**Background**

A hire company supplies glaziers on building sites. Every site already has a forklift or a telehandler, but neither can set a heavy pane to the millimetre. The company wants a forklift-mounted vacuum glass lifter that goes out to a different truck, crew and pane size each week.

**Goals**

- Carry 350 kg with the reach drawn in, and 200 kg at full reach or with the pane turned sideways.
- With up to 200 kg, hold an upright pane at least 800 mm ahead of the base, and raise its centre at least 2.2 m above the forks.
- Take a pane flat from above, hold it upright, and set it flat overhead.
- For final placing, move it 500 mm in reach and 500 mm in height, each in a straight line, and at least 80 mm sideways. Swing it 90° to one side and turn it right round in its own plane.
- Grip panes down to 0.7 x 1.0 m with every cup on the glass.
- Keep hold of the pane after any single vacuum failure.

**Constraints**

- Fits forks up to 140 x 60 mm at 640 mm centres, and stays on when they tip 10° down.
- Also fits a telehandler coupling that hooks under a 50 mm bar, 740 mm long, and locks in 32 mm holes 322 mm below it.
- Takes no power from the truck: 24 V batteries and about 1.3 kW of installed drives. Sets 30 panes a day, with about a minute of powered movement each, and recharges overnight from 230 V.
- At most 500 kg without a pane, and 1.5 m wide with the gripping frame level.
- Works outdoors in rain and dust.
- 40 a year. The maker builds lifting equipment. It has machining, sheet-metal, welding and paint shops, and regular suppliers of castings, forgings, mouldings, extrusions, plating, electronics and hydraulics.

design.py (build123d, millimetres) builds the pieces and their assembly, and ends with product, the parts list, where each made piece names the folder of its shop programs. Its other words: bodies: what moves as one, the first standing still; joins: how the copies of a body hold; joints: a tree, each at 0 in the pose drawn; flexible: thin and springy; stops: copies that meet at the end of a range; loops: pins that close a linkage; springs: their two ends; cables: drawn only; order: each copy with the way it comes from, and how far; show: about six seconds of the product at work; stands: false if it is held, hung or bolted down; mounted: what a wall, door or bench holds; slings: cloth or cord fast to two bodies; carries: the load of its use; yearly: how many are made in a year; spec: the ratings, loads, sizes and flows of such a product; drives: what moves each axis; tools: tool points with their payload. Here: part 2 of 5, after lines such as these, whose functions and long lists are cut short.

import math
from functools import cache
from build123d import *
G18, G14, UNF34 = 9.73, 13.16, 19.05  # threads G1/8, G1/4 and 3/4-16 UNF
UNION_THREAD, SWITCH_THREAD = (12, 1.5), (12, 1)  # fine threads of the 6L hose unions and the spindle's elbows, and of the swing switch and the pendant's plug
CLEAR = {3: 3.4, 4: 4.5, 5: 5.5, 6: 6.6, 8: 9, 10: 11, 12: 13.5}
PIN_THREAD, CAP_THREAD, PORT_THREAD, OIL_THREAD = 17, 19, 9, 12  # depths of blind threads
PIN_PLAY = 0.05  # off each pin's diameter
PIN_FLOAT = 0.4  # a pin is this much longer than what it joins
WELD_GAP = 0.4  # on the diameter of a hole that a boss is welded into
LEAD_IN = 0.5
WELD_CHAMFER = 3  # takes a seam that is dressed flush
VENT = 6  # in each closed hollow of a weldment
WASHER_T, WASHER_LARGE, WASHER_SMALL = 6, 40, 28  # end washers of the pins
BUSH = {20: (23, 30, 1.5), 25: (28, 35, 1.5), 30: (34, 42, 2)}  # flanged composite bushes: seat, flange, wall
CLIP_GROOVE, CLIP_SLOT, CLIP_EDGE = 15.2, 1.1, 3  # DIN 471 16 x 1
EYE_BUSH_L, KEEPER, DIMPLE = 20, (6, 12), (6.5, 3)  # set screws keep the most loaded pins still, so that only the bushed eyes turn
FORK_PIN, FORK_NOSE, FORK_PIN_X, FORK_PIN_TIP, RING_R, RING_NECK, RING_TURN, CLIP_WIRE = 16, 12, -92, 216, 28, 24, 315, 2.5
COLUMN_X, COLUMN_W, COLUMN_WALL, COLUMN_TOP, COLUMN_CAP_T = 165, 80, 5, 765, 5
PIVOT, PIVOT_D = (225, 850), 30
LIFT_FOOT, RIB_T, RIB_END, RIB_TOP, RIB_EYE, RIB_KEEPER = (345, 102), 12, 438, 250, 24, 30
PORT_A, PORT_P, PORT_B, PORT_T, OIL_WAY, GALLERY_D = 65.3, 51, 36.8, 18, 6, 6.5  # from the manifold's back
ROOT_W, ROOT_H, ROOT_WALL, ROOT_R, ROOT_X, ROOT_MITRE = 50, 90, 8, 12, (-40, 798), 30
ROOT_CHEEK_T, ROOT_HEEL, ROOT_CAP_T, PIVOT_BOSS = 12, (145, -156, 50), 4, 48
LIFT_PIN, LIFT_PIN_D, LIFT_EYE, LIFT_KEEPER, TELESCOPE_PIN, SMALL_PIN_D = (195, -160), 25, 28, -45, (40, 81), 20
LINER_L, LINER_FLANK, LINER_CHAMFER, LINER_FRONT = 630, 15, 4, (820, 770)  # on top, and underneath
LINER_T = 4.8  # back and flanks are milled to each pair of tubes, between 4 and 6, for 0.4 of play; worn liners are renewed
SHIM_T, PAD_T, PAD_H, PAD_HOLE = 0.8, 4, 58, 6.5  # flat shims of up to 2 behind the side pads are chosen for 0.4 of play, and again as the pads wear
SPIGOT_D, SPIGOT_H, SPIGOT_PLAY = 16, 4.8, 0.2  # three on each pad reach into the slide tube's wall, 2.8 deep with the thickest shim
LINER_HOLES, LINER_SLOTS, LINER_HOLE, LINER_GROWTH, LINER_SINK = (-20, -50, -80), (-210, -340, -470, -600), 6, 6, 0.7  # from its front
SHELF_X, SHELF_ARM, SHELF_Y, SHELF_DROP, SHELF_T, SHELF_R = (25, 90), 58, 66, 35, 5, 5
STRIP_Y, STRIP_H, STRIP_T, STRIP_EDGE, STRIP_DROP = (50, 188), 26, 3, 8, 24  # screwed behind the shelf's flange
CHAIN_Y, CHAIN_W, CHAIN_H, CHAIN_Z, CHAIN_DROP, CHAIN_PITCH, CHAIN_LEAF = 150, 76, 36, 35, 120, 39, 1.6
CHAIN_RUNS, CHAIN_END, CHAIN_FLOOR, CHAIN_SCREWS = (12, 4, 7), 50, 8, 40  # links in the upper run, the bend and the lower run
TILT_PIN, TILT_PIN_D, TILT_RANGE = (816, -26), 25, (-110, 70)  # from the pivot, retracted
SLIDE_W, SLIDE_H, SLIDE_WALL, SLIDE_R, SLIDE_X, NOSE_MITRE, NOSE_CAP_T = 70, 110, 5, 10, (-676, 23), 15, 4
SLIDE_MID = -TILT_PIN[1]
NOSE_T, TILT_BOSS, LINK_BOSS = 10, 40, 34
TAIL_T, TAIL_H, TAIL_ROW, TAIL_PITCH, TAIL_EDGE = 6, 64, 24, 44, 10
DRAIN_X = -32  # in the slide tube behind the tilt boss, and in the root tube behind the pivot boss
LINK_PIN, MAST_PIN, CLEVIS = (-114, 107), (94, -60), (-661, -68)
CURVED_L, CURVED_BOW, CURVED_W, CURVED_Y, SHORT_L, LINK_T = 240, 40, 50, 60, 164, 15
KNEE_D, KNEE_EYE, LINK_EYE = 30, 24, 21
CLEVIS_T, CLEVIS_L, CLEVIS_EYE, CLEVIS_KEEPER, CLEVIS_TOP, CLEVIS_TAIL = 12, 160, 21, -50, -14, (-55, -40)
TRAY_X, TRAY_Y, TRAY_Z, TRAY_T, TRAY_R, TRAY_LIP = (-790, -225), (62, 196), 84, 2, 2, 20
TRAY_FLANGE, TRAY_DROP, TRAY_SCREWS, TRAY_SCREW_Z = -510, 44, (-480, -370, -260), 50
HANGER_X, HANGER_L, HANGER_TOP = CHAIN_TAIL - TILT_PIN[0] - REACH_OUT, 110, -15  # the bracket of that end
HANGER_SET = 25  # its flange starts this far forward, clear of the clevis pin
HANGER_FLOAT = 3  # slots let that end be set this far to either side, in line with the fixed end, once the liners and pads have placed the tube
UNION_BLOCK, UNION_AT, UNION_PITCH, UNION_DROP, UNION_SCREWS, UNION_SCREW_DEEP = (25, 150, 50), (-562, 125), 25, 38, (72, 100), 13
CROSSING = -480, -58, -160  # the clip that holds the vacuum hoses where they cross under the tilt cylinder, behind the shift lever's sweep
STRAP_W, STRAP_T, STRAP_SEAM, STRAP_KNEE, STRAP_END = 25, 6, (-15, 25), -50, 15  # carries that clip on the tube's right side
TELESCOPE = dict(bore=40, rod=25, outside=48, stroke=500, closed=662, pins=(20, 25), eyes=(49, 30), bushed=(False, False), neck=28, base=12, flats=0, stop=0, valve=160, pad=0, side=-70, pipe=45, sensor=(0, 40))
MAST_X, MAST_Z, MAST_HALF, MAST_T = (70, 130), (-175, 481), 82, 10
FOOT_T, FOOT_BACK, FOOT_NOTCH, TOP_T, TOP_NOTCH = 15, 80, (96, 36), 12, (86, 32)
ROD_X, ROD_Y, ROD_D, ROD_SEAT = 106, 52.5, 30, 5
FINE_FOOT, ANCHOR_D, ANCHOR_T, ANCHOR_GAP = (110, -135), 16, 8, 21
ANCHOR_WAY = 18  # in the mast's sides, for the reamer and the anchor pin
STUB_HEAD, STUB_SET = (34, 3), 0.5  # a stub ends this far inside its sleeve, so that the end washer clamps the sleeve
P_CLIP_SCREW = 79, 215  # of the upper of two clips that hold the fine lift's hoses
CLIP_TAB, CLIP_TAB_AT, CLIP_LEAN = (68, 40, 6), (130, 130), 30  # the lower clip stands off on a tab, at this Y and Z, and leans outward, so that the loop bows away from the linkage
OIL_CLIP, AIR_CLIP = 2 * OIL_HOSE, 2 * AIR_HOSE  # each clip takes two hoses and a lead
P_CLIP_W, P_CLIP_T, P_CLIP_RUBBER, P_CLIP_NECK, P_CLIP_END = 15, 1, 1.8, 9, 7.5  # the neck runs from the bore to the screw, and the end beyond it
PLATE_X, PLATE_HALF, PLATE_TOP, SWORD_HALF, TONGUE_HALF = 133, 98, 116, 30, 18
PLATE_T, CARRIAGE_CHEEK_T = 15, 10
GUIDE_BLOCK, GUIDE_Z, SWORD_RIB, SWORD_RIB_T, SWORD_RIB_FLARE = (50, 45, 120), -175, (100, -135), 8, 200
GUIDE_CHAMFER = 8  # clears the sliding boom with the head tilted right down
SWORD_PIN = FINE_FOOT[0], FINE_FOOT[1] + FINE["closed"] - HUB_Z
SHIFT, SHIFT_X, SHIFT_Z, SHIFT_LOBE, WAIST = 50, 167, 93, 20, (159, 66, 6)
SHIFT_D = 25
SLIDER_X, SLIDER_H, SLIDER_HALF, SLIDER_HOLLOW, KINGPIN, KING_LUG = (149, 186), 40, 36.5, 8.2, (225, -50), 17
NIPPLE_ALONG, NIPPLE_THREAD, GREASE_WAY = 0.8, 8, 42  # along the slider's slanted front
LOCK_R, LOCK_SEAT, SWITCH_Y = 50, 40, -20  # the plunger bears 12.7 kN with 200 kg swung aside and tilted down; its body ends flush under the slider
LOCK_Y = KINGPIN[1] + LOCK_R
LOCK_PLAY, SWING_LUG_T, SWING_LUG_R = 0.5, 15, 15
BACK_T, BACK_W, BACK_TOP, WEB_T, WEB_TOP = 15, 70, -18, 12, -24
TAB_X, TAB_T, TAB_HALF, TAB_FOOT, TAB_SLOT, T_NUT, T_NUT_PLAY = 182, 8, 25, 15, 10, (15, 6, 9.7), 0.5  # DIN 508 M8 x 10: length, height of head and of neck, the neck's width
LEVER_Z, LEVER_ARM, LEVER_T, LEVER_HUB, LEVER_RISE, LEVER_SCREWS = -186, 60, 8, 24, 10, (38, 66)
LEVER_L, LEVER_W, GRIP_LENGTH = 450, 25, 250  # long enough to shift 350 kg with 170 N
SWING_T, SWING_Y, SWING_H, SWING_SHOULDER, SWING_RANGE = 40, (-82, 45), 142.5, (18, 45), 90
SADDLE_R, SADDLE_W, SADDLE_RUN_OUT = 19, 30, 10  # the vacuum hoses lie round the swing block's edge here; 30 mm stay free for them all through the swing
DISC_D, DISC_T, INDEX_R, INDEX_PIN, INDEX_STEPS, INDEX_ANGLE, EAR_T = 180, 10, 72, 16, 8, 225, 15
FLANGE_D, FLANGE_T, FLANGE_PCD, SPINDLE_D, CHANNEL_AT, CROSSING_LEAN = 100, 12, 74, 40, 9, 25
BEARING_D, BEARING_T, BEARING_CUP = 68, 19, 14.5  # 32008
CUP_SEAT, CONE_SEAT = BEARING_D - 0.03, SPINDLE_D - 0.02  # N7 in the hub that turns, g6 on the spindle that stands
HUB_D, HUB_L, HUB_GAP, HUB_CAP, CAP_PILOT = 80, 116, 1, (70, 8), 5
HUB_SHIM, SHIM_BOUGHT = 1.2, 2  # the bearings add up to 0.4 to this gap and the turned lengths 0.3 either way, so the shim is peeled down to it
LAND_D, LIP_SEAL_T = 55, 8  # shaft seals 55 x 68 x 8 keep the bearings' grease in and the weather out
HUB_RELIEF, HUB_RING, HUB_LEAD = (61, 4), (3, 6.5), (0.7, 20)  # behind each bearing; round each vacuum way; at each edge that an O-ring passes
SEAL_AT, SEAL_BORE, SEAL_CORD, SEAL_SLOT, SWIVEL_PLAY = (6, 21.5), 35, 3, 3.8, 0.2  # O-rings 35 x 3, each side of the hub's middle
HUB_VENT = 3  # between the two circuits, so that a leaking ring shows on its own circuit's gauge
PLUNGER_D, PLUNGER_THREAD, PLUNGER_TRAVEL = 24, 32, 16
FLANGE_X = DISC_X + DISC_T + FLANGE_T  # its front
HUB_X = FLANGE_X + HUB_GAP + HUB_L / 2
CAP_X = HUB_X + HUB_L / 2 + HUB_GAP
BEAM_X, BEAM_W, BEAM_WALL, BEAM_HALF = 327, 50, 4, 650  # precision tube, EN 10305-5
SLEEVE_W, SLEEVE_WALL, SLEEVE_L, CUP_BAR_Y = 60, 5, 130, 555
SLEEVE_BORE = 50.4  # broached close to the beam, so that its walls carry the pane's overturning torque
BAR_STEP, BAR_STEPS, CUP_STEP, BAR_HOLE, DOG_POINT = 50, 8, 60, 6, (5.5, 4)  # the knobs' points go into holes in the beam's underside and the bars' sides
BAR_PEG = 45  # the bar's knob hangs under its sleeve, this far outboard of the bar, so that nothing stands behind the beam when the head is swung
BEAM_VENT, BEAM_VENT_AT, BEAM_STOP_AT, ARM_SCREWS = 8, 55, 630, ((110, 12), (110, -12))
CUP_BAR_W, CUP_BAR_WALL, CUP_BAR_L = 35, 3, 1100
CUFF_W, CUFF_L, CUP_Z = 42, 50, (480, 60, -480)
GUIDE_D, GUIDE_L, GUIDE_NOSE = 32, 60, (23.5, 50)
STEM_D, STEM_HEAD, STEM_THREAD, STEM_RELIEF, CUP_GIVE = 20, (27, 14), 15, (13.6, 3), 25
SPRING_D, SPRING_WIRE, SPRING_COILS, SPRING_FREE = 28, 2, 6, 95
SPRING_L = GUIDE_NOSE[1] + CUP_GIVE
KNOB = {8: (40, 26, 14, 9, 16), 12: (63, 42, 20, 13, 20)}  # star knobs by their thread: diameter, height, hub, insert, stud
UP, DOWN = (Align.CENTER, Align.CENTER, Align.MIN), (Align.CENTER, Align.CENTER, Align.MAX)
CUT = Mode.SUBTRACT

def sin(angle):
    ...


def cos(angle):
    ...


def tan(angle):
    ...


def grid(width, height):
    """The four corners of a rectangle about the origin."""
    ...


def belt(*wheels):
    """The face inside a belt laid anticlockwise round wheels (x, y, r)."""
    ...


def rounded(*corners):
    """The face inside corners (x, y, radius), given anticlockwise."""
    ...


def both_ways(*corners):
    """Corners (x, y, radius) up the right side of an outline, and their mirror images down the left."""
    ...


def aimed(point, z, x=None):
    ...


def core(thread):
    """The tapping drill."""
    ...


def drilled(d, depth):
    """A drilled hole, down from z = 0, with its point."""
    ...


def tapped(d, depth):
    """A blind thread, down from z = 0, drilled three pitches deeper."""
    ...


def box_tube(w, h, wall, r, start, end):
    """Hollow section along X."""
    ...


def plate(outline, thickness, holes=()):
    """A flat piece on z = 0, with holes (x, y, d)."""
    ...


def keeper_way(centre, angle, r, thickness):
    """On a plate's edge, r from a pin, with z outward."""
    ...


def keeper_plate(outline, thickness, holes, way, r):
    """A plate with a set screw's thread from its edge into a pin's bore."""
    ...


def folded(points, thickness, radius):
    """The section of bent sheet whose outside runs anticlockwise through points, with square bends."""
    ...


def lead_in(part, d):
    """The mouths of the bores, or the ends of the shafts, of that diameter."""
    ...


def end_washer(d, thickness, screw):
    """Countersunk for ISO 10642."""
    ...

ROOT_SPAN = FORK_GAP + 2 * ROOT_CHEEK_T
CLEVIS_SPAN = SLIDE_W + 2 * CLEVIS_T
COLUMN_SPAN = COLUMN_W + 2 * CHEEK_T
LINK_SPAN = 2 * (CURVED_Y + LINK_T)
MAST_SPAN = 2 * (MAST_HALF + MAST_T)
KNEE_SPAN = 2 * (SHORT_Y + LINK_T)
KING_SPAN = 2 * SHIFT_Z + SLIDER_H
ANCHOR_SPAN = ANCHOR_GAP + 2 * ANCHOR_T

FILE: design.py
def pin(d, span):
    half = (span + PIN_FLOAT) / 2
    with BuildPart() as shaft:
        Cylinder((d - PIN_PLAY) / 2, 2 * half)
        chamfer(lead_in(shaft.part, d - PIN_PLAY), 1)
        with Locations(Pos(0, 0, half), Pos(0, 0, -half) * Rot(180, 0, 0)):
            add(tapped(8, PIN_THREAD), mode=CUT)
    return shaft.part


def make_pivot_pin():
    return pin(PIVOT_D, COLUMN_SPAN)


def dimples(span):
    """In the middle of each lug, with z outward."""
    return [aimed(((LIFT_PIN_D - PIN_PLAY) / 2, 0, side * (span - RIB_T) / 2), (1, 0, 0)) for side in (1, -1)]


def kept_pin(span):
    with BuildPart() as shaft:
        add(pin(LIFT_PIN_D, span))
        with Locations(*dimples(span)):
            add(drilled(*DIMPLE), mode=CUT)
    return shaft.part


def make_lift_pin():
    return kept_pin(ROOT_SPAN)


def make_telescope_pin():
    return pin(SMALL_PIN_D, ROOT_SPAN)


def make_clevis_pin():
    return kept_pin(CLEVIS_SPAN)


def make_link_pin():
    return pin(TILT_PIN_D, LINK_SPAN)


def make_knee_pin():
    return pin(KNEE_D, KNEE_SPAN)


def make_tilt_pin():
    return pin(TILT_PIN_D, MAST_SPAN)


def make_sword_pin():
    return pin(ANCHOR_D, 2 * SWORD_HALF)


def make_shift_rod():
    return pin(SHIFT_D, 2 * PLATE_HALF)


def make_kingpin():
    return pin(SMALL_PIN_D, KING_SPAN)


CLIP_AT = (ANCHOR_SPAN + PIN_FLOAT) / 2


def make_anchor_pin():
    """Short, with a circlip at each end."""
    with BuildPart() as shaft:
        Cylinder((ANCHOR_D - PIN_PLAY) / 2, 2 * (CLIP_AT + CLIP_SLOT + CLIP_EDGE))
        chamfer(lead_in(shaft.part, ANCHOR_D - PIN_PLAY), LEAD_IN)
        with BuildSketch(Plane.XZ):
            with Locations(*[(CLIP_GROOVE / 2, side * (CLIP_AT + CLIP_SLOT / 2)) for side in (1, -1)]):
                Rectangle(2, CLIP_SLOT, align=(Align.MIN, Align.CENTER))
        revolve(axis=Axis.Z, mode=CUT)
    return shaft.part


def make_large_end_washer():
    return end_washer(WASHER_LARGE, WASHER_T, 8)


def make_small_end_washer():
    return end_washer(WASHER_SMALL, WASHER_T, 8)


def boss(d, bore, length, edge=LEAD_IN):
    with BuildPart() as sleeve:
        Cylinder(d / 2, length)
        Hole(bore / 2)
        chamfer(lead_in(sleeve.part, bore), LEAD_IN)
        chamfer(lead_in(sleeve.part, d), edge)
    return sleeve.part


# Root boom

PIVOT_BOSS_L = COLUMN_W - 2 * BUSH[PIVOT_D][2] - 1
LINERS = [aimed((x, 0, side * ROOT_H / 2), (0, 0, side), (1, 0, 0)) for x, side in zip(LINER_FRONT, (1, -1))]
LINER_SCREWS = [at * Pos(x, 0, 0) for at in LINERS for x in LINER_HOLES + LINER_SLOTS]


def make_root_tube():
    with BuildPart() as tube:
        add(box_tube(ROOT_W, ROOT_H, ROOT_WALL, ROOT_R, ROOT_X[0], ROOT_X[1] + ROOT_H))
        split(bisect_by=Plane((ROOT_X[1], 0, 0), z_dir=(cos(ROOT_MITRE), 0, -sin(ROOT_MITRE))), keep=Keep.BOTTOM)  # clears the tilt boss
        Cylinder((PIVOT_BOSS + WELD_GAP) / 2, 2 * ROOT_W, rotation=(90, 0, 0), mode=CUT)
        with Locations(*LINER_SCREWS):
            Cylinder(5 / 2, ROOT_WALL, align=DOWN, mode=CUT)
        with Locations((DRAIN_X, 0, 0)):
            Cylinder(VENT / 2, ROOT_H, align=DOWN, mode=CUT)
    return tube.part


def make_root_cap():
    u, v = ROOT_W / 2 - 4, ROOT_H / 2 - 4
    return plate(rounded(*both_ways((u, -v, 8), (u, v, 8))), ROOT_CAP_T)


LIFT_WAY = keeper_way(LIFT_PIN, LIFT_KEEPER, LIFT_EYE, ROOT_CHEEK_T)


def make_root_cheek():
    front = TILT_PIN[0] + SLIDE_X[0] - 10  # clear of the retracted tube and the tilt cylinder
    outline = belt((0, 0, ROOT_H / 2), ROOT_HEEL, (*LIFT_PIN, LIFT_EYE), (front + 30, -99, -30), (front - 10, ROOT_H / 2, 10), (*TELESCOPE_PIN, 22))
    return keeper_plate(outline, ROOT_CHEEK_T, [(0, 0, PIVOT_BOSS + WELD_GAP), (*LIFT_PIN, LIFT_PIN_D), (*TELESCOPE_PIN, SMALL_PIN_D)], LIFT_WAY, LIFT_EYE)


def make_pivot_boss():
    return boss(PIVOT_BOSS, BUSH[PIVOT_D][0], PIVOT_BOSS_L, WELD_CHAMFER)


LINER_HALF, LINER_HEAD = ROOT_W / 2 + LINER_T, 2 * (1.12 * 5 + LINER_SINK)


def make_boom_liner():
    """Wraps the root tube, whose face is z = 0; it is fast at its front, and grows in its slots."""
    with BuildPart() as liner:
        with Locations((0, 0, LINER_T)):
            Box(LINER_L, 2 * LINER_HALF, LINER_T + LINER_FLANK, align=(Align.MAX, Align.CENTER, Align.MAX))
        chamfer(liner.edges().filter_by(Axis.X).group_by(Axis.Z)[-1], LINER_CHAMFER)
        with BuildSketch(Plane.YZ):
            RectangleRounded(ROOT_W, ROOT_H, ROOT_R, align=(Align.CENTER, Align.MAX))
        extrude(amount=-LINER_L, mode=CUT)
        with BuildSketch():
            with Locations(*[(x, 0) for x in LINER_HOLES]):
                Circle(LINER_HOLE / 2)
            with Locations(*[(x, 0) for x in LINER_SLOTS]):
                SlotCenterToCenter(LINER_GROWTH, LINER_HOLE)
        extrude(amount=LINER_T, mode=CUT)
        mouths = liner.faces().sort_by(Axis.Z)[-1].inner_wires().edges()
        chamfer(mouths, (LINER_HEAD - LINER_HOLE) / 2)
    return liner.part


CHAIN_EDGE = CHAIN_Y + CHAIN_W / 2 + 2
CHAIN_HOLES = [CHAIN_Y + side * CHAIN_SCREWS / 2 for side in (1, -1)]
STRIP_HOLES = STRIP_Y[0] + STRIP_EDGE, STRIP_Y[1] - STRIP_EDGE


def make_chain_shelf():
    """Carries the chain's fixed end; its top is z = 0."""
    inner = ROOT_SPAN / 2
    with BuildPart() as shelf:
        with BuildSketch(Plane.XZ.offset(-CHAIN_EDGE)):
            add(folded([(SHELF_X[1], -SHELF_DROP), (SHELF_X[1], 0), (SHELF_X[0], 0)], SHELF_T, SHELF_R))
        extrude(amount=CHAIN_EDGE - inner)
        with BuildSketch():  # passes the column's head
            add(rounded((SHELF_X[0], inner, 0), (SHELF_ARM, inner, 0), (SHELF_ARM, SHELF_Y, 8), (SHELF_X[0], SHELF_Y, 0)))
            with Locations(*[(SHELF_X[0] + CHAIN_END / 2, y) for y in CHAIN_HOLES]):
                Circle(CLEAR[6] / 2)
        extrude(amount=-SHELF_T, mode=CUT)
        with Locations(*[aimed((SHELF_X[1], y, -STRIP_DROP), (1, 0, 0)) for y in STRIP_HOLES]):
            Hole(CLEAR[5] / 2, SHELF_T)
    return shelf.part


def make_shelf_strip():
    """Its screws lie on y = 0."""
    (inner, outer), low = STRIP_Y, STRIP_EDGE - STRIP_H
    return plate(rounded((inner, low, 4), (outer, low, 4), (outer, STRIP_EDGE, 4), (inner, STRIP_EDGE, 4)), STRIP_T, [(y, 0, 5) for y in STRIP_HOLES])


# Sliding boom

TAIL_X = [SLIDE_X[0] + TAIL_EDGE + k * TAIL_PITCH for k in range(4)]
TAIL_HOLES = [(x, SLIDE_MID + side * TAIL_ROW) for x in TAIL_X for side in (1, -1)]
SPIGOTS = [(x + TAIL_PITCH / 2, SLIDE_MID) for x in TAIL_X[:-1]]
TILT_BOSS_L = 2 * (MAST_HALF - BUSH[TILT_PIN_D][2]) - 1
LINK_BOSS_Y = TELESCOPE["eyes"][1] / 2 + 0.5, CURVED_Y - BUSH[TILT_PIN_D][2] - 0.5


def make_slide_tube():
    """About its own middle line. Its seam lies in a side, where only the pad touches, and is dressed flush there."""
    with BuildPart() as tube:
        add(box_tube(SLIDE_W, SLIDE_H, SLIDE_WALL, SLIDE_R, SLIDE_X[0], SLIDE_X[1] + SLIDE_H))
        split(bisect_by=Plane((SLIDE_X[1], 0, 0), z_dir=(cos(NOSE_MITRE), 0, sin(NOSE_MITRE))), keep=Keep.BOTTOM)
        with Locations((0, 0, -SLIDE_MID)):
            Cylinder((TILT_BOSS + WELD_GAP) / 2, 2 * SLIDE_W, rotation=(90, 0, 0), mode=CUT)
            with Locations(*[aimed((x, side * SLIDE_W / 2, z), (0, side, 0)) for x, z in TAIL_HOLES for side in (1, -1)]):
                Cylinder(5 / 2, SLIDE_WALL, align=DOWN, mode=CUT)
            with Locations(*[(x, 0, z) for x, z in SPIGOTS]):
                Cylinder(SPIGOT_D / 2, 2 * SLIDE_W, rotation=(90, 0, 0), mode=CUT)
            with Locations(*[aimed((x, SLIDE_W / 2, TRAY_SCREW_Z), (0, 1, 0)) for x in TRAY_SCREWS]):
                Cylinder(5 / 2, SLIDE_WALL, align=DOWN, mode=CUT)
        with Locations((DRAIN_X, 0, 0)):
            Cylinder(VENT / 2, SLIDE_H, align=DOWN, mode=CUT)
    return tube.part


def make_nose_cap():
    u, v = SLIDE_W / 2 - 2, SLIDE_H / 2 - 1
    return plate(rounded(*both_ways((u, -v, 6), (u, v, 6))), NOSE_CAP_T)


def make_nose_plate():
    low = SLIDE_MID - SLIDE_H / 2
    outline = belt((-145, low + 10, 10), (24, low + 10, 10), (0, 64, 8), (*LINK_PIN, LINK_EYE), (-145, 60, 10))
    return plate(outline, NOSE_T, [(0, 0, TILT_BOSS + WELD_GAP), (*LINK_PIN, LINK_BOSS + WELD_GAP)])


def make_tilt_boss():
    return boss(TILT_BOSS, BUSH[TILT_PIN_D][0], TILT_BOSS_L)


def make_link_boss():
    return boss(LINK_BOSS, TILT_PIN_D, LINK_BOSS_Y[1] - LINK_BOSS_Y[0])


CLEVIS_WAY = keeper_way(CLEVIS, CLEVIS_KEEPER, CLEVIS_EYE, CLEVIS_T)


def make_clevis_lug():
    """Laps a side of the tube; its tail spreads the tilt cylinder's thrust, and clears the barrel."""
    (deep, shallow), front = CLEVIS_TAIL, SLIDE_X[0] + CLEVIS_L
    outline = belt((SLIDE_X[0], CLEVIS_TOP, 0), (*CLEVIS, CLEVIS_EYE), (CLEVIS[0] + CLEVIS_EYE + 11, deep - 10, -10), (front - 5, shallow + 5, 5), (front, CLEVIS_TOP, 0))
    return keeper_plate(outline, CLEVIS_T, [(*CLEVIS, LIFT_PIN_D)], CLEVIS_WAY, CLEVIS_EYE)


def on_tail_screws(height, thickness, hole):
    rear, front, low, high = SLIDE_X[0], TAIL_X[-1] + TAIL_EDGE, SLIDE_MID - height / 2, SLIDE_MID + height / 2
    return plate(rounded((rear, low, 4), (front, low, 4), (front, high, 4), (rear, high, 4)), thickness, [(*p, hole) for p in TAIL_HOLES])


def make_tail_plate():
    """Stiffens the tube's mouth."""
    return on_tail_screws(TAIL_H, TAIL_T, CLEAR[5])


def make_side_pad():
    """Slides on the root tube's side, which keeps its spigots in the slide tube's wall; the tail screws' tips stand free in its holes."""
    with BuildPart() as pad:
        add(on_tail_screws(PAD_H, PAD_T, PAD_HOLE))
        with Locations(*[(*p, PAD_T) for p in SPIGOTS]):
            Cylinder((SPIGOT_D - SPIGOT_PLAY) / 2, SPIGOT_H, align=UP)
    return pad.part


def make_pad_shim():
    """Its slot passes the spigots, so that it is changed through the tube's mouth; the tail screws' tips keep it in."""
    with BuildPart() as shim:
        add(on_tail_screws(PAD_H, SHIM_T, CLEAR[5]))
        with BuildSketch():
            with Locations((TAIL_X[-1], SLIDE_MID)):
                SlotCenterToCenter(2 * (TAIL_X[-1] - SPIGOTS[0][0]), SPIGOT_D + 1)
        extrude(amount=SHIM_T, mode=CUT)
    return shim.part


HANGER_Z = SLIDE_MID + CHAIN_Z - CHAIN_DROP - CHAIN_H / 2 - SHELF_T  # its underside


def make_chain_hanger():
    """Carries the chain's moving end; its underside is z = 0."""
    with BuildPart() as hanger:
        with BuildSketch(Plane.YZ):
            add(folded([(CLEVIS_SPAN / 2, HANGER_TOP - HANGER_Z), (CLEVIS_SPAN / 2, 0), (CHAIN_EDGE, 0)], SHELF_T, SHELF_R))
        extrude(amount=HANGER_L)
        with BuildSketch():
            add(rounded((0, 0, 0), (HANGER_SET, 0, 0), (HANGER_SET, SHELF_Y, 8), (0, SHELF_Y, 0)))
            with Locations(*[(CHAIN_END / 2, y) for y in CHAIN_HOLES]):
                SlotCenterToCenter(2 * HANGER_FLOAT, CLEAR[6], rotation=90)
            with Locations(*[(UNION_AT[0] - HANGER_X, y) for y in UNION_SCREWS]):
                Circle(CLEAR[6] / 2)
        extrude(amount=HANGER_TOP - HANGER_Z, mode=CUT)
    return hanger.part


UNION_WAYS = [((k - 2.5) * UNION_PITCH, d) for k, d in enumerate([G14] * 4 + [G18] * 2)]  # tilt, fine lift, vacuum


def make_union_block():
    """Hangs under the chain's moving end, where the chain's hoses meet the head's; its top is z = 0."""
    with BuildPart() as block:
        Box(*UNION_BLOCK, align=DOWN)
        for y, d in UNION_WAYS:
            with Locations(aimed((0, y, -UNION_DROP), (1, 0, 0))):
                Hole(d / 2)
        with Locations(*[(0, y - UNION_AT[1], 0) for y in UNION_SCREWS]):
            add(tapped(6, UNION_SCREW_DEEP), mode=CUT)
    return block.part


def clip_arm(d):
    """From the axis of a hose clip of that bore to its screw."""
    return d / 2 + P_CLIP_NECK

def make_hose_strap():
    """Hangs from the tube's right side, and steps out round the tilt cylinder."""
    (_, y, z), (low, high), tube = CROSSING, STRAP_SEAM, -SLIDE_W / 2
    outer, inner, end = y - STRAP_W / 2, y + STRAP_W / 2, z - STRAP_END
    outline = rounded((outer, end, 6), (inner, end, 6), (inner, STRAP_KNEE, 20), (tube, low, 0), (tube, high, 0), (outer, high, 25))
    return plate(outline, STRAP_T, [(y, z + clip_arm(AIR_CLIP), 6)])


def make_chain_tray():
    """Roofs the chain; its top is z = 0."""
    (rear, front), (notch, outer), inner = TRAY_X, TRAY_Y, SLIDE_W / 2
    with BuildPart() as tray:
        with BuildSketch(Plane.YZ.offset(rear)):
            add(folded([(outer, -TRAY_LIP), (outer, 0), (inner, 0), (inner, -TRAY_DROP)], TRAY_T, TRAY_R))
        extrude(amount=front - rear)
        with BuildSketch():  # passes the column's head
            add(rounded((rear, 0, 0), (TRAY_FLANGE, 0, 0), (TRAY_FLANGE, notch, 8), (rear, notch, 0)))
        extrude(amount=-TRAY_DROP, mode=CUT)
        with Locations(*[aimed((x, inner, TRAY_SCREW_Z - TRAY_Z), (0, -1, 0)) for x in TRAY_SCREWS]):
            Hole(CLEAR[5] / 2, TRAY_T)
    return tray.part


# Tilt linkage


def tilt_link(length, eye, journal, below, above):
    """From an eye on that journal to the knee's, between two wheels."""
    outline = belt((0, 0, eye), (length / 2, *below), (length, 0, KNEE_EYE), (length / 2, *above))
    return plate(outline, LINK_T, [(0, 0, BUSH[journal][0]), (length, 0, BUSH[KNEE_D][0])])


def make_curved_link():
    outer, inner = 180, 140
    return tilt_link(CURVED_L, LINK_EYE, TILT_PIN_D, (outer - CURVED_BOW - CURVED_W / 2, outer), (inner - CURVED_BOW + CURVED_W / 2, -inner))


def make_short_link():
    waist, r = 14, 100
    return tilt_link(SHORT_L, KNEE_EYE, KNEE_D, (-waist - r, -r), (waist + r, -r))


SPACER_D, SPACER_Y = 38, (LINK_SPAN / 2 + 0.25, MAST_SPAN / 2)


def make_knee_spacer():
    return boss(SPACER_D, KNEE_D + 0.2, SPACER_Y[1] - SPACER_Y[0])


# Mast


def make_mast_side():
    (rear, front), (low, high) = MAST_X, MAST_Z
    outline = belt((rear, low, 0), (front, low, 0), (front, high, 0), (rear, high, 0), (rear - 40, 100, -40), (0, 0, 27), (rear - 40, -100, -40))
    return plate(outline, MAST_T, [(0, 0, TILT_PIN_D), (*MAST_PIN, TILT_PIN_D), (*FINE_FOOT, ANCHOR_WAY), (*P_CLIP_SCREW, 6)])


def make_clip_tab():
    """About its clip's axis; it stands out from the left side's rear edge."""
    (length, height, thickness), root, arm = CLIP_TAB, MAST_SPAN / 2 - CLIP_TAB_AT[0], clip_arm(OIL_CLIP)
    outline = rounded((root, -height / 2, 0), (root + length, -height / 2, 8), (root + length, height / 2, 8), (root, height / 2, 0))
    return plate(outline, thickness, [(arm * cos(CLIP_LEAN), arm * sin(CLIP_LEAN), 6)])


STUB_SLEEVE_L = (KNEE_SPAN + PIN_FLOAT - MAST_SPAN) / 2
STUB_L = MAST_T + STUB_SLEEVE_L - STUB_SET


def make_link_stub():
    """Welded into the mast's side from within."""
    with BuildPart() as stub:
        Cylinder((TILT_PIN_D - PIN_PLAY) / 2, STUB_L, align=UP)
        chamfer(stub.edges().sort_by(Axis.Z)[-1], 1)
        Cylinder(STUB_HEAD[0] / 2, STUB_HEAD[1], align=DOWN)
        Hole(8 / 2)
    return stub.part


def make_stub_sleeve():
    """The short link's journal: ground, hard chromed, and renewed by its one screw."""
    return boss(KNEE_D - PIN_PLAY, TILT_PIN_D, STUB_SLEEVE_L)


def make_mast_foot():
    (notch, half), front = FOOT_NOTCH, MAST_X[1]  # the notch passes the boom
    outline = rounded((FOOT_BACK, -MAST_HALF, 0), (front, -MAST_HALF, 0), (front, MAST_HALF, 0), (FOOT_BACK, MAST_HALF, 0), (FOOT_BACK, half, 2), (notch, half, 8), (notch, -half, 8), (FOOT_BACK, -half, 2))
    with BuildPart() as foot:
        add(plate(outline, FOOT_T))
        with Locations((ROD_X, ROD_Y, FOOT_T), (ROD_X, -ROD_Y, FOOT_T)):
            CounterBoreHole(CLEAR[10] / 2, ROD_D / 2, ROD_SEAT)
    return foot.part


def make_mast_top():
    (rear, front), (notch, half) = MAST_X, TOP_NOTCH
    outline = rounded((rear, -MAST_HALF, 0), (front, -MAST_HALF, 0), (front, -half, 2), (notch, -half, 6), (notch, half, 6), (front, half, 2), (front, MAST_HALF, 0), (rear, MAST_HALF, 0))
    return plate(outline, TOP_T, [(ROD_X, side * ROD_Y, ROD_D) for side in (1, -1)])


def make_foot_lug():
    low = MAST_Z[0] + FOOT_T
    return plate(belt((FOOT_NOTCH[0], low, 0), (MAST_X[1], low, 0), (*FINE_FOOT, 16)), ANCHOR_T, [(*FINE_FOOT, ANCHOR_D)])


ROD_Z = MAST_Z[0] + FOOT_T - ROD_SEAT


def make_guide_rod():
    with BuildPart() as rod:
        Cylinder((ROD_D - PIN_PLAY) / 2, MAST_Z[1] - ROD_Z, align=UP)
        chamfer(lead_in(rod.part, ROD_D - PIN_PLAY), 1)
        with Locations(Rot(180, 0, 0)):
            add(tapped(10, PIN_THREAD), mode=CUT)
    return rod.part


# Carriage

SWORD_TOP = SWORD_PIN[1] + 20


def make_carriage_plate():
    low = ROD_Y + GUIDE_BLOCK[1] / 2
    outline = rounded(*both_ways((TONGUE_HALF, LEVER_Z - 14, 12), (TONGUE_HALF, GUIDE_Z, 8), (low, GUIDE_Z, 4), (PLATE_HALF, 8 - PLATE_TOP, 8), (PLATE_HALF, PLATE_TOP, 0), (SWORD_HALF, PLATE_TOP, 15), (SWORD_HALF, SWORD_TOP - 20, 4)))
    return plate(outline, PLATE_T)


def make_sword_rib():
    """Deepest where it leaves the guide block."""
    (rear, low), deep = SWORD_RIB, PLATE_X - GUIDE_BLOCK[0] + GUIDE_CHAMFER + 1
    flare = (rear - SWORD_RIB_FLARE, PLATE_TOP, -SWORD_RIB_FLARE), (deep + SWORD_RIB_FLARE, GUIDE_Z + GUIDE_BLOCK[2], SWORD_RIB_FLARE)
    outline = belt((deep + 5, low + 5, 5), (PLATE_X, low, 0), (PLATE_X, SWORD_TOP - 20, 0), (*SWORD_PIN, 20), (rear - 15, SWORD_PIN[1] - 32, -15), *flare)
    return plate(outline, SWORD_RIB_T, [(*SWORD_PIN, ANCHOR_D)])


def make_guide_block():
    """About its bore."""
    with BuildPart() as block:
        with Locations((PLATE_X - ROD_X - GUIDE_BLOCK[0] / 2, 0, 0)):
            Box(*GUIDE_BLOCK, align=UP)
        chamfer(block.edges().filter_by(Axis.Z).group_by(Axis.X)[0], GUIDE_CHAMFER)
        Hole(BUSH[ROD_D][0] / 2)
    return block.part


def make_carriage_cheek():
    back, (x, z, r) = PLATE_X + PLATE_T, WAIST
    outline = belt((back, -PLATE_TOP, 0), (SHIFT_X, -SHIFT_Z, SHIFT_LOBE), (x, -z, -r), (x, z, -r), (SHIFT_X, SHIFT_Z, SHIFT_LOBE), (back, PLATE_TOP, 0))
    return plate(outline, CARRIAGE_CHEEK_T, [(SHIFT_X, side * SHIFT_Z, SHIFT_D) for side in (1, -1)])


LEVER_X = TAB_X + TAB_T
LEVER_POST_L = LEVER_X - PLATE_X - PLATE_T


def make_lever_post():
    with BuildPart() as post:
        Cylinder(ANCHOR_D / 2 - 0.1, LEVER_POST_L + LEVER_T + PIN_FLOAT, align=UP)
        chamfer(post.edges().sort_by(Axis.Z)[-1], LEAD_IN)
        Cylinder(LEVER_HUB / 2, LEVER_POST_L, align=UP)
        with Locations((0, 0, LEVER_POST_L + LEVER_T + PIN_FLOAT)):
            add(tapped(8, PIN_THREAD), mode=CUT)
    return post.part


LEVER_HOLE, HANDLE_HOLE = 8.2, 8.4  # the crank's pin runs in the first; the handle's holes are ISO 273 fine
LEVER_START = LEVER_SCREWS[0] - LEVER_W / 2  # of the handle
LEVER_FALL = LEVER_ARM - math.sqrt(LEVER_ARM ** 2 - SHIFT ** 2)  # of the crank's pin, at either end of the shift


def make_shift_lever():
    """A bell crank. Its pin runs in the slider's upright slot, so that the leverage grows toward both ends."""
    tail = LEVER_SCREWS[1], LEVER_RISE, LEVER_W / 2
    outline = belt((0, 0, 16), (35, LEVER_RISE - LEVER_W / 2 - 20, -20), tail, (28, LEVER_RISE + LEVER_W / 2 + 15, -15), (0, LEVER_ARM, 11))
    return plate(outline, LEVER_T, [(0, 0, ANCHOR_D + 0.1), (0, LEVER_ARM, LEVER_HOLE), *((x, LEVER_RISE, 8) for x in LEVER_SCREWS)])


def make_lever_handle():
    with BuildPart() as handle:
        with Locations((LEVER_START, 0, 0)):
            Box(LEVER_L - LEVER_START, LEVER_W, LEVER_T, align=(Align.MIN, Align.CENTER, Align.MIN))
        with Locations(*[(x, 0, 0) for x in LEVER_SCREWS]):
            Hole(HANDLE_HOLE / 2)
    return handle.part


# Slider and swing


def slider_outline():
    (back, front), (x, y), r = SLIDER_X, KINGPIN, SLIDER_HOLLOW
    return belt((back + 2, 2 - SLIDER_HALF, 2), (x - KING_LUG - r, -SLIDER_HALF - r, -r), (x, y, KING_LUG), (x, LOCK_Y, KING_LUG), (front - 1, SLIDER_HALF - 4, 4), (back + 2, SLIDER_HALF - 2, 2))


def nipple_seat():
    """On the slanted front; the grease goes in between the two bushes."""
    slant = slider_outline().edges().filter_by(GeomType.LINE).sort_by(Axis.Y)[-2]
    start, end = (Vector(v) for v in slant.vertices().sort_by(Axis.Y))
    return aimed(start + (end - start) * NIPPLE_ALONG + (0, 0, SLIDER_H / 2), (end - start).cross(Vector(0, 0, 1)))


def slider_block(y, thread):
    """Its front takes the swing's plunger, or the swing's switch."""
    with BuildPart() as block:
        add(plate(slider_outline(), SLIDER_H, [(*KINGPIN, SMALL_PIN_D), (KINGPIN[0], y, thread)]))
        with Locations((SHIFT_X, 0, SLIDER_H / 2)):
            Cylinder(BUSH[SHIFT_D][0] / 2, 2 * SLIDER_HALF, rotation=(90, 0, 0), mode=CUT)
        with Locations(nipple_seat()):
            add(tapped(6, NIPPLE_THREAD), mode=CUT)
            add(drilled(core(6), GREASE_WAY), mode=CUT)
    return block.part


def make_upper_slider():
    with BuildPart() as block:
        add(slider_block(LOCK_Y, PLUNGER_D))
        with Locations((KINGPIN[0], LOCK_Y, PLUNGER_THREAD)):
            Cylinder(LOCK_SEAT / 2, SLIDER_H, align=UP, mode=CUT)
    return block.part


def make_lower_slider():
    return slider_block(SWITCH_Y, SWITCH_THREAD[0])


SLIDER_GAP = SHIFT_Z - SLIDER_H / 2


def make_slider_back():
    """Ties the two sliders together, so that the lever's push doesn't cock them; its right edge leans away from the hoses and the swing lug."""
    half = BACK_W / 2
    return plate(rounded((-half, -SLIDER_GAP, 0), (half, -SLIDER_GAP, 0), (half, SLIDER_GAP, 0), (BACK_TOP, SLIDER_GAP, 0), (-half, WEB_TOP, 0)), BACK_T)


def make_slider_web():
    """Its front stops the swing ahead, and its side stops it at a right angle."""
    back, front = SLIDER_X[0] + BACK_T, KINGPIN[0] - SWING_T / 2
    return plate(rounded((back, -SLIDER_GAP, 0), (front, -SLIDER_GAP, 0), (front, WEB_TOP, 2), (back, WEB_TOP, 0)), WEB_T)


def make_slider_tab():
    top, pin_z, half = -KING_SPAN / 2, LEVER_Z + LEVER_ARM, T_NUT[0] / 2 + T_NUT_PLAY
    low, high = pin_z - LEVER_FALL - half, pin_z + half
    slot = rounded(*both_ways((TAB_SLOT / 2, low, 0.5), (TAB_SLOT / 2, high, 0.5)))
    return plate(rounded(*both_ways((TAB_FOOT, low - TAB_T, 8), (TAB_HALF, top, 0))) - slot, TAB_T)


FLANGE_BOLTS = grid(FLANGE_PCD * cos(45), FLANGE_PCD * cos(45))
FLANGE_HEAD, FLANGE_SINK = 18, 11


def swing_outline():
    (far, near), (y, z), half = SWING_Y, SWING_SHOULDER, SWING_H / 2
    return rounded((far, -half, 3), (y, -half, 10), (near, -z, 10), (near, z, 10), (y, half, 10), (far, half, 3))


SADDLE = Axis((SWING_Y[0] + SADDLE_R + 0.04, 0, SADDLE_R + 0.04), (0, 1, 0))  # just under both faces


def make_swing_block():
    """Its back is z = 0, and the spindle runs along z."""
    with BuildPart() as block:
        with BuildSketch():
            add(swing_outline())
        extrude(amount=SWING_T)
        Hole(SPINDLE_D / 2)
        with Locations(*[aimed((x, y, 0), (0, 0, -1)) for x, y in FLANGE_BOLTS]):
            CounterBoreHole(CLEAR[10] / 2, FLANGE_HEAD / 2, FLANGE_SINK)
        with Locations((KINGPIN[1], 0, SWING_T / 2)):
            Cylinder(BUSH[SMALL_PIN_D][0] / 2, SWING_H, rotation=(90, 0, 0), mode=CUT)
        with Locations(aimed((LOCK_Y, SWING_H / 2, SWING_T / 2), (0, 1, 0))):
            Cylinder((INDEX_PIN + LOCK_PLAY) / 2, PLUNGER_TRAVEL, align=DOWN, mode=CUT)
        with BuildSketch(Plane(SADDLE.position, x_dir=SADDLE.direction, z_dir=(-1, 0, 0))):
            with Locations((0, SADDLE_R + SADDLE_RUN_OUT)):
                SlotCenterToCenter(SADDLE_W, 2 * SADDLE_RUN_OUT)
        revolve(axis=SADDLE, revolution_arc=90, mode=CUT)
    return block.part


def make_swing_lug():
    """A sector about the kingpin. Its top and its seam are dressed flush with the block's, and carry the plunger's pin all the way to its hole."""
    back, r = -SWING_T / 2, LOCK_R + SWING_LUG_R
    with BuildPart() as lug:
        with BuildSketch():
            with BuildLine():
                rim = RadiusArc((back, math.sqrt(r ** 2 - back ** 2)), (-r, 0), -r)
                nose = JernArc(rim @ 1, rim % 1, SWING_LUG_R, 90)
                Polyline(nose @ 1, (back, -SWING_LUG_R), rim @ 0)
            make_face()
            with Locations((-LOCK_R, 0)):
                Circle((INDEX_PIN + LOCK_PLAY) / 2, mode=CUT)
        extrude(amount=SWING_LUG_T)
    return lug.part


def make_index_disc():
    with BuildPart() as disc:
        with BuildSketch():
            Circle(DISC_D / 2)
            Circle(SPINDLE_D / 2 + 0.1, mode=CUT)
            with Locations(*FLANGE_BOLTS):
                Circle(CLEAR[10] / 2, mode=CUT)
            with PolarLocations(DISC_D / 2, INDEX_STEPS):
                SlotCenterToCenter(DISC_D - 2 * INDEX_R + 1, INDEX_PIN + LOCK_PLAY, mode=CUT)
        extrude(amount=DISC_T)
    return disc.part


# Hub: each of two vacuum ways crosses from the spindle between its own two O-rings, which run on stainless steel

WAY_AT = sum(SEAL_AT) / 2  # from the hub's middle
SEALS = sorted(HUB_X - FLANGE_X + side * z for z in SEAL_AT for side in (1, -1))  # from the flange's front
LAND_L = HUB_GAP + LIP_SEAL_T
SPINDLE_BACK, SPINDLE_NOSE = FLANGE_X - KINGPIN[0] + SWING_T / 2, CAP_X - FLANGE_X - LAND_L + CAP_PILOT - HUB_SHIM
CHANNELS = [(aimed((0, side * CHANNEL_AT, -SPINDLE_BACK), (0, 0, -1)), SPINDLE_BACK + z - OIL_WAY / 2, aimed((0, side * CONE_SEAT / 2, z), (0, side * cos(CROSSING_LEAN), sin(CROSSING_LEAN))))
            for side, z in ((1, HUB_X - FLANGE_X - WAY_AT), (-1, HUB_X - FLANGE_X + WAY_AT))]  # each way's mouth and depth, and the hole that leans back to meet it
CHANNEL_D = UNION_THREAD[0] - UNION_THREAD[1]  # the port's tapping drill
CROSSING_L = (SPINDLE_D / 2 - CHANNEL_AT) / cos(CROSSING_LEAN)


def make_spindle():
    with BuildPart() as spindle:
        Cylinder(CONE_SEAT / 2, SPINDLE_NOSE, align=UP)
        chamfer(spindle.edges().sort_by(Axis.Z)[-1], 1)
        Cylinder(LAND_D / 2, LAND_L, align=UP)
        chamfer(max(lead_in(spindle.part, LAND_D), key=lambda e: e.arc_center.Z), 1)
        Cylinder((SPINDLE_D - PIN_PLAY) / 2, SPINDLE_BACK, align=DOWN)
        chamfer(spindle.edges().sort_by(Axis.Z)[0], 1)
        Cylinder(FLANGE_D / 2, FLANGE_T, align=DOWN)
        with BuildSketch(Plane.XZ):
            with Locations(*[(SEAL_BORE / 2, z) for z in SEALS]):
                Rectangle(SEAL_CORD, SEAL_SLOT, align=(Align.MIN, Align.CENTER))
        revolve(axis=Axis.Z, mode=CUT)
        with Locations(*FLANGE_BOLTS):
            Hole(10 / 2)
        with Locations((0, 0, SPINDLE_NOSE)):
            add(tapped(10, CAP_THREAD), mode=CUT)
        for mouth, depth, crossing in CHANNELS:
            with Locations(mouth):
                Cylinder(UNION_THREAD[0] / 2, PORT_THREAD, align=DOWN, mode=CUT)
                add(drilled(CHANNEL_D, depth), mode=CUT)
            with Locations(crossing):
                add(drilled(OIL_WAY, CROSSING_L), mode=CUT)
                Cylinder(OIL_WAY / 2, OIL_WAY, align=UP, mode=CUT)
    return spindle.part


HUB_SHOULDER, HUB_BORE = HUB_L / 2 - LIP_SEAL_T - BEARING_T, SPINDLE_D + SWIVEL_PLAY
HUB_RUN = HUB_LEAD[0] / tan(HUB_LEAD[1])  # the length of a lead-in
HUB_PORTS = [aimed((0, side * HUB_D / 2, -side * WAY_AT), (0, side, 0), (1, 0, 0)) for side in (1, -1)]
HUB_GROOVES = (WAY_AT, HUB_RING[1]), (0, HUB_VENT), (-WAY_AT, HUB_RING[1])  # place and width
HUB_DRAIN = aimed((0, -HUB_D / 2, 0), (0, -1, 0))


def make_hub():
    r, rise, deep = HUB_BORE / 2, HUB_LEAD[0], HUB_RING[0]
    with BuildPart() as hub:
        Cylinder(HUB_D / 2, HUB_L)
        Hole(r)
        with Locations(Pos(0, 0, HUB_SHOULDER), Pos(0, 0, -HUB_SHOULDER) * Rot(180, 0, 0)):
            Cylinder(CUP_SEAT / 2, HUB_L / 2, align=UP, mode=CUT)
            Cylinder(HUB_RELIEF[0] / 2, HUB_RELIEF[1], align=DOWN, mode=CUT)  # the shoulder touches the outer ring only, and leaves room for the cage
            with Locations((0, 0, -HUB_RELIEF[1])):
                Cone(r, r + rise, HUB_RUN, align=DOWN, mode=CUT)
        chamfer([e for e in lead_in(hub.part, CUP_SEAT) + lead_in(hub.part, HUB_D) if abs(e.arc_center.Z) > HUB_L / 2 - 1], LEAD_IN)
        for z, wide in HUB_GROOVES:
            with Locations((0, 0, z)):
                Cylinder(r + deep, wide, mode=CUT)
                with Locations(Pos(0, 0, wide / 2) * Rot(180, 0, 0), Pos(0, 0, -wide / 2)):
                    Cone(r, r + rise, HUB_RUN, align=DOWN, mode=CUT)
        with Locations(HUB_DRAIN):
            add(drilled(HUB_VENT - 0.5, HUB_D / 2 - r - 1), mode=CUT)
        with Locations(*HUB_PORTS):
            add(tapped(G18, PORT_THREAD), mode=CUT)
            add(drilled(OIL_WAY, HUB_D / 2 - r), mode=CUT)
    return hub.part


CAP_RECESS = SPINDLE_D + 0.1


def make_hub_cap():
    """Its land carries the front seal and presses the front bearing; the spindle's nose centres it."""
    with BuildPart() as cap:
        Cylinder(HUB_CAP[0] / 2, HUB_CAP[1], align=UP)
        chamfer(cap.edges().sort_by(Axis.Z)[-1], 2)
        Cylinder(LAND_D / 2, LAND_L, align=DOWN)
        chamfer(cap.edges().sort_by(Axis.Z)[0], 1)
        with Locations((0, 0, -LAND_L)):
            Cylinder(CAP_RECESS / 2, CAP_PILOT, align=UP, mode=CUT)
        Hole(CLEAR[10] / 2)
    return cap.part


def make_index_ear():
    with BuildPart() as ear:
        with BuildSketch():
            add(belt((20, -25, 0), (INDEX_R, 0, 21), (20, 25, 0)))
            Circle(HUB_D / 2, mode=CUT)
            with Locations((INDEX_R, 0)):
                Circle(PLUNGER_D / 2, mode=CUT)
        extrude(amount=EAR_T)
    return ear.part


# Cup frame

BEAM_ROOT = 33  # from the hub's axis to the tips of the saddle


def pegged_arm(under):
    """under: the side, along y, that has the holes for the bar's knob."""
    with BuildPart() as arm:
        add(box_tube(BEAM_W, BEAM_W, BEAM_WALL, 2 * BEAM_WALL, BEAM_ROOT, BEAM_HALF))
        Hole(HUB_D / 2)
        with Locations(*[aimed((CUP_BAR_Y + BAR_PEG - k * BAR_STEP, 0, 0), (0, under, 0)) for k in range(BAR_STEPS)]):
            Cylinder(BAR_HOLE / 2, BEAM_W, align=UP, mode=CUT)
        with Locations((BEAM_VENT_AT, 0, 0)):  # lets the plating bath drain
            Cylinder(BEAM_VENT / 2, BEAM_W, align=UP, mode=CUT)
        with Locations((BEAM_STOP_AT, 0, 0)):  # its screw keeps the sleeve on
            Cylinder(6 / 2, BEAM_W, align=UP, mode=CUT)
    return arm.part


def make_beam_arm():
    return pegged_arm(-1)


def make_right_beam_arm():
    with BuildPart() as arm:
        add(pegged_arm(1))
        with Locations(*ARM_SCREWS):
            Cylinder(5 / 2, BEAM_W, align=UP, mode=CUT)
    return arm.part


def sleeve(w, wall, length, stud, along=0):
    """Slides on a square tube; a star knob screws through its top, so far along from its middle."""
    with BuildPart() as tube:
        add(box_tube(w, w, wall, 2 * wall, -length / 2, length / 2))
        with Locations((along, 0, 0)):
            Cylinder(CLEAR[stud] / 2, w, align=UP, mode=CUT)
    return tube.part


def make_beam_sleeve():
    with BuildPart() as tube:
        add(sleeve(SLEEVE_W, SLEEVE_WALL, SLEEVE_L, 12, BAR_PEG))
        with BuildSketch(Plane.YZ):
            RectangleRounded(SLEEVE_BORE, SLEEVE_BORE, SLEEVE_WALL)
        extrude(amount=SLEEVE_L, both=True, mode=CUT)
    return tube.part


def make_cup_sleeve():
    return sleeve(CUFF_W, CUP_BAR_WALL, CUFF_L, 8)


def make_cup_bar():
    with BuildPart() as bar:
        add(box_tube(CUP_BAR_W, CUP_BAR_W, CUP_BAR_WALL, 2 * CUP_BAR_WALL, -CUP_BAR_L / 2, CUP_BAR_L / 2))
        with Locations(*[aimed((z, 0, 0), (0, 1, 0)) for z in range(CUP_Z[-1], CUP_Z[0] + 1, CUP_STEP)]):
            Hole(BAR_HOLE / 2)
    return bar.part


def make_stem_guide():
    """Its nose guides the spring and stops the cup."""
    with BuildPart() as guide:
        Cylinder(GUIDE_D / 2, GUIDE_L, align=UP)
        Cylinder(GUIDE_NOSE[0] / 2, GUIDE_L + GUIDE_NOSE[1], align=UP)
        Hole(STEM_D / 2)
        chamfer(guide.edges().filter_by(GeomType.CIRCLE).group_by(Axis.Z)[0], LEAD_IN)
    return guide.part


STEM_L = GUIDE_L + SPRING_L


def make_cup_stem():
    """Hollow: the vacuum reaches the cup through it. Both its threads take a sealant."""
    with BuildPart() as stem:
        with BuildSketch():
            RegularPolygon(STEM_HEAD[0] / 2, 6, major_radius=False)
        extrude(amount=-STEM_HEAD[1])
        Cylinder(STEM_D / 2 - PIN_PLAY, STEM_L, align=UP)
        Cylinder(STEM_RELIEF[0] / 2, STEM_L + STEM_RELIEF[1], align=UP)
        with Locations((0, 0, STEM_L + STEM_RELIEF[1])):
            Cylinder(16 / 2, STEM_THREAD - STEM_RELIEF[1], align=UP)
        chamfer(stem.edges().sort_by(Axis.Z)[-1], 1)
        Hole(core(G18) / 2)
        with Locations(aimed((0, 0, -STEM_HEAD[1]), (0, 0, -1))):
            add(tapped(G18, PORT_THREAD), mode=CUT)
    return stem.part


def make_cup_spring():
    with BuildPart() as spring:
        Cylinder(SPRING_D / 2, SPRING_L, align=UP)
        Hole(SPRING_D / 2 - SPRING_WIRE)
    return spring.part


# Bought: screws, washers and bushes

SOCKET = {3: 2, 4: 2.5, 5: 3, 6: 4, 8: 5, 10: 6}
HEXAGON = {8: (13, 5.3), 10: (16, 6.4), 12: (18, 7.5)}
LOCK_NUT = {5: (8, 4.7, 7.5, 6.4, 6.2), 8: (13, 6.8, 12.2, 10.4, 9.2)}  # across flats, height, the collar's two diameters, whole height
FLAT_WASHER = {6: (6.4, 12, 1.6), 8: (8.4, 16, 1.6), 10: (10.5, 20, 2), 12: (13, 24, 2.5)}


def hexagon(across, height, z=0):
    with BuildPart() as prism:
        with BuildSketch(Plane.XY.offset(z)):
            RegularPolygon(across / 2, 6, major_radius=False)
        extrude(amount=height)
    return prism.part


def turned(*profile):
    """A solid of revolution about z, through (radius, z)."""
    with BuildPart() as body:
        with BuildSketch(Plane.XZ):
            Polygon(*profile, align=None)
        revolve(axis=Axis.Z)
    return body.part


def shank(d, length):
    tip = min(0.12 * d, 0.6)
    return turned((0, -length), (d / 2 - tip, -length), (d / 2, tip - length), (d / 2, 0), (0, 0))


@cache
def cap_screw(d, length):
    with BuildPart() as screw:
        Cylinder({4: 7, 5: 8.5, 6: 10, 10: 16}[d] / 2, d, align=UP)
        chamfer(screw.edges().sort_by(Axis.Z)[-1], 0.08 * d)
        add(shank(d, length))
        add(hexagon(0.8 * d, d, 0.45 * d), mode=CUT)
    return screw.part


@cache
def button_screw(d, length):
    r, height = {3: 5.7, 4: 7.6, 5: 9.5, 6: 10.5, 8: 14}[d] / 2, 0.55 * d
    with BuildPart() as screw:
        with BuildSketch(Plane.XZ):
            with BuildLine():
                dome = RadiusArc((r, 0.15 * height), (0.4 * r, height), -1.2 * r)
                Polyline(dome @ 1, (0, height), (0, 0), (r, 0), dome @ 0)
            make_face()
        revolve(axis=Axis.Z)
        add(shank(d, length))
        add(hexagon(SOCKET[d], d, 0.4 * height), mode=CUT)
    return screw.part


@cache
def countersunk_screw(d, length):
    with BuildPart() as screw:
        Cone(d / 2, 1.12 * d, 0.62 * d, align=DOWN)
        add(shank(d, length))
        add(hexagon(SOCKET[d], -0.44 * d), mode=CUT)
    return screw.part


@cache
def hex_bolt(d, length):
    across, height = HEXAGON[d]
    with BuildPart() as bolt:
        add(hexagon(across, height))
        Cone(across / 2 + height, across / 2, height, align=UP, mode=Mode.INTERSECT)
        add(shank(d, length))
    return bolt.part


@cache
def flat_washer(d):
    bore, outside, t = FLAT_WASHER[d]
    return turned((bore / 2, 0), (outside / 2, 0), (outside / 2, t), (bore / 2, t))


@cache
def nut(d, across, height):
    with BuildPart() as body:
        add(hexagon(across, height))
        Hole(d / 2)
    return body.part


@cache
def lock_nut(d):
    across, height, collar, tip, top = LOCK_NUT[d]
    with BuildPart() as body:
        add(nut(d, across, height))
        add(turned((d / 2, height), (collar / 2, height), (tip / 2, top), (d / 2, top)))
    return body.part


@cache
def bush(d, length):
    seat, flange, wall = BUSH[d]
    return turned((d / 2, wall - length), (seat / 2 - 0.3, wall - length), (seat / 2, wall - length + 0.6), (seat / 2, 0), (flange / 2, 0), (flange / 2, wall), (d / 2 + 0.8, wall), (d / 2, wall - 0.8))


def make_eye_bush():
    """Wrapped from strip; its joint lies to -y."""
    seat, _, wall = BUSH[LIFT_PIN_D]
    with BuildPart() as ring:
        Cylinder(seat / 2, EYE_BUSH_L, align=UP)
        chamfer(ring.edges().filter_by(GeomType.CIRCLE), 1, tan(20), reference=ring.faces().filter_by(GeomType.CYLINDER)[0])
        Hole(LIFT_PIN_D / 2)
        chamfer(lead_in(ring.part, LIFT_PIN_D), 0.2 * wall)
        with Locations((0, -seat / 2, 0)):
            Box(0.1 + 0.008 * seat, seat, 3 * EYE_BUSH_L, mode=CUT)
    return ring.part


KEEPER_TIP = 4
KEEPER_DEEP = DIMPLE[1] + (DIMPLE[0] - KEEPER_TIP) / 2 / tan(70)  # where its tip bears in the dimple


def make_keeper():
    """ISO 4026."""
    (d, length), tip = KEEPER, KEEPER_TIP / 2
    with BuildPart() as screw:
        add(turned((0, -length), (tip, -length), (d / 2, d / 2 - tip - length), (d / 2, 0), (0, 0)))
        add(hexagon(3, -3.5), mode=CUT)
    return screw.part


def make_t_nut():
    """DIN 508; its shoulders are z = 0."""
    length, height, neck = T_NUT
    with BuildPart() as body:
        Box(length, length, height, align=DOWN)
        Box(neck, length, height, align=UP)
        Hole(8 / 2)
    return body.part


def make_grease_nipple():
    """DIN 71412 A."""
    with BuildPart() as nipple:
        add(shank(6, 5.5))
        add(hexagon(7, 3), rotation=(0, 0, 30))
        add(turned((0, 3), (3, 3), (2.45, 4.4), (2.45, 5.8), (3.25, 6.8), (3.25, 7.9), (1.6, 10.5), (1, 10.5), (1, 10), (0, 10)))
        with Locations((0, 0, 9.6)):
            Sphere(0.9)  # the ball that closes it
        with Locations((0, 0, 3)):
            Cylinder(1.25, 8.5, align=DOWN, mode=CUT)
    return nipple.part


def make_circlip():
    """DIN 471 16 x 1."""
    with BuildPart() as ring:
        with BuildSketch():
            with Locations((0, 0.4)):
                Circle(CLIP_GROOVE / 2 + 1.8)
            with Locations((0, -8.5)):
                RectangleRounded(10, 5, 1)
            Circle(CLIP_GROOVE / 2, mode=CUT)
            Rectangle(3.3, 14, align=(Align.CENTER, Align.MAX), mode=CUT)
            with Locations((-3.3, -9), (3.3, -9)):
                Circle(0.85, mode=CUT)
        extrude(amount=1)
    return ring.part

def make_r_clip():
    """DIN 11024, as it sits on the fork pin, which runs along z."""
    grip, loop, bend, y = (FORK_NOSE + CLIP_WIRE) / 2 + 0.05, 2.4 * CLIP_WIRE, 2 * CLIP_WIRE, 3.2 * CLIP_WIRE
    x = math.sqrt((grip + bend) ** 2 - y ** 2)
    back = -x - math.sqrt((bend + loop) ** 2 - (y - loop) ** 2)
    f, g, tip = loop / (loop + bend), grip / (grip + bend), 45 + back - loop - CLIP_WIRE / 2
    with BuildPart() as clip:
        with BuildLine() as wire:
            Line((tip, 0), (back, 0))
            a = TangentArc((back, 0), (back + f * (-x - back), loop + f * (y - loop)), tangent=(-1, 0))
            b = TangentArc(a @ 1, (-g * x, g * y), tangent=a % 1)
            c = TangentArc(b @ 1, (g * x, g * y), tangent=b % 1)
            TangentArc(c @ 1, (x + 0.77 * bend, y - 0.64 * bend), tangent=c % 1)
        with BuildSketch(Plane((tip, 0, 0), z_dir=(-1, 0, 0))):
            Circle(CLIP_WIRE / 2)
        sweep(path=wire.line)
    return clip.part


def make_bearing_cup():
    """Outer ring of a 32008; its back is z = 0."""
    return turned((28.2, 0), (BEARING_D / 2 - 1, 0), (BEARING_D / 2, 1), (BEARING_D / 2, BEARING_CUP), (31.8, BEARING_CUP))


@cache
def make_bearing_cone():
    """Inner ring of a 32008 with its 22 rollers."""
    bore = SPINDLE_D / 2
    with BuildPart() as ring:
        add(turned((bore, 0), (23.2, 0), (23.2, 2.5), (22.5, 2.5), (25, 15.4), (27.3, 15.4), (27.3, BEARING_T), (bore + 1, BEARING_T), (bore, BEARING_T - 1)))
        with Locations(*[Rot(0, 0, 360 * k / 22) * Pos(26.95, 0, 8.9) * Rot(0, 12.4, 0) for k in range(22)]):
            Cone(3.1, 3.45, 12.6)
    return ring.part


def make_hub_shim():
    """As peeled, until the bearings turn without play with the cap's bolt tight."""
    return turned((5.5, 0), (18, 0), (18, HUB_SHIM), (5.5, HUB_SHIM))


def make_lip_seal():
    """Its open side is z = 0; a dust lip lies outside the sprung one."""
    r, seat, t = LAND_D / 2, BEARING_D / 2, LIP_SEAL_T
    return turned((seat - 1.5, 0), (seat, 0), (seat, t), (r, t), (r + 1, t - 2), (r + 1, 4), (r - 0.1, 2), (r + 1, 0.8), (r + 2.5, 0.8), (r + 2.5, t - 2), (seat - 1.5, t - 2))


def make_o_ring():
    with BuildPart() as ring:
        Torus((SEAL_BORE + SEAL_CORD) / 2, SEAL_CORD / 2)
    return ring.part


# Bought: handles and fittings


@cache
def star_knob(thread):
    """DIN 6336."""
    d, height, hub, insert, _ = KNOB[thread]
    with BuildPart() as knob:
        with BuildSketch(Plane.XY.offset(height / 2)) as star:
            Circle(d / 2)
            with PolarLocations(0.56 * d, 7):
                Circle(0.15 * d, mode=CUT)
            fillet(star.vertices(), 0.06 * d)
        extrude(amount=height / 2)
        with Locations((0, 0, height - 0.9 * d)):
            Sphere(0.9 * d, mode=Mode.INTERSECT)
        Cylinder(hub / 2, height / 2, align=UP)
        Cylinder(insert / 2, height / 2 + 2, align=UP, mode=CUT)
    return knob.part


def knob_stud(thread):
    _, height, _, insert, length = KNOB[thread]
    with BuildPart() as stud:
        Cylinder(insert / 2, height / 2 + 2, align=UP)
        add(shank(thread, length))
        Cylinder(DOG_POINT[0] / 2, length + DOG_POINT[1], align=DOWN)
    return stud.part


def make_plunger_body():
    with BuildPart() as body:
        add(shank(PLUNGER_D, PLUNGER_THREAD))
        add(hexagon(27, 14))
        Hole(INDEX_PIN / 2 + 0.03)
    return body.part


def make_plunger_pin():
    r, tip = INDEX_PIN / 2, -PLUNGER_THREAD - PLUNGER_TRAVEL
    return turned((0, tip), (r - 1, tip), (r, tip + 1), (r, 14.3), (12, 14.3), (12.5, 25), (19, 33), (20, 36), (18.5, 40), (11, 46), (0, 48))


def make_clamp_stud():
    with BuildPart() as stud:
        add(shank(8, 20))
        Cylinder(6.5, 6, align=UP)
        Cylinder(5.7, 14, align=UP)
    return stud.part
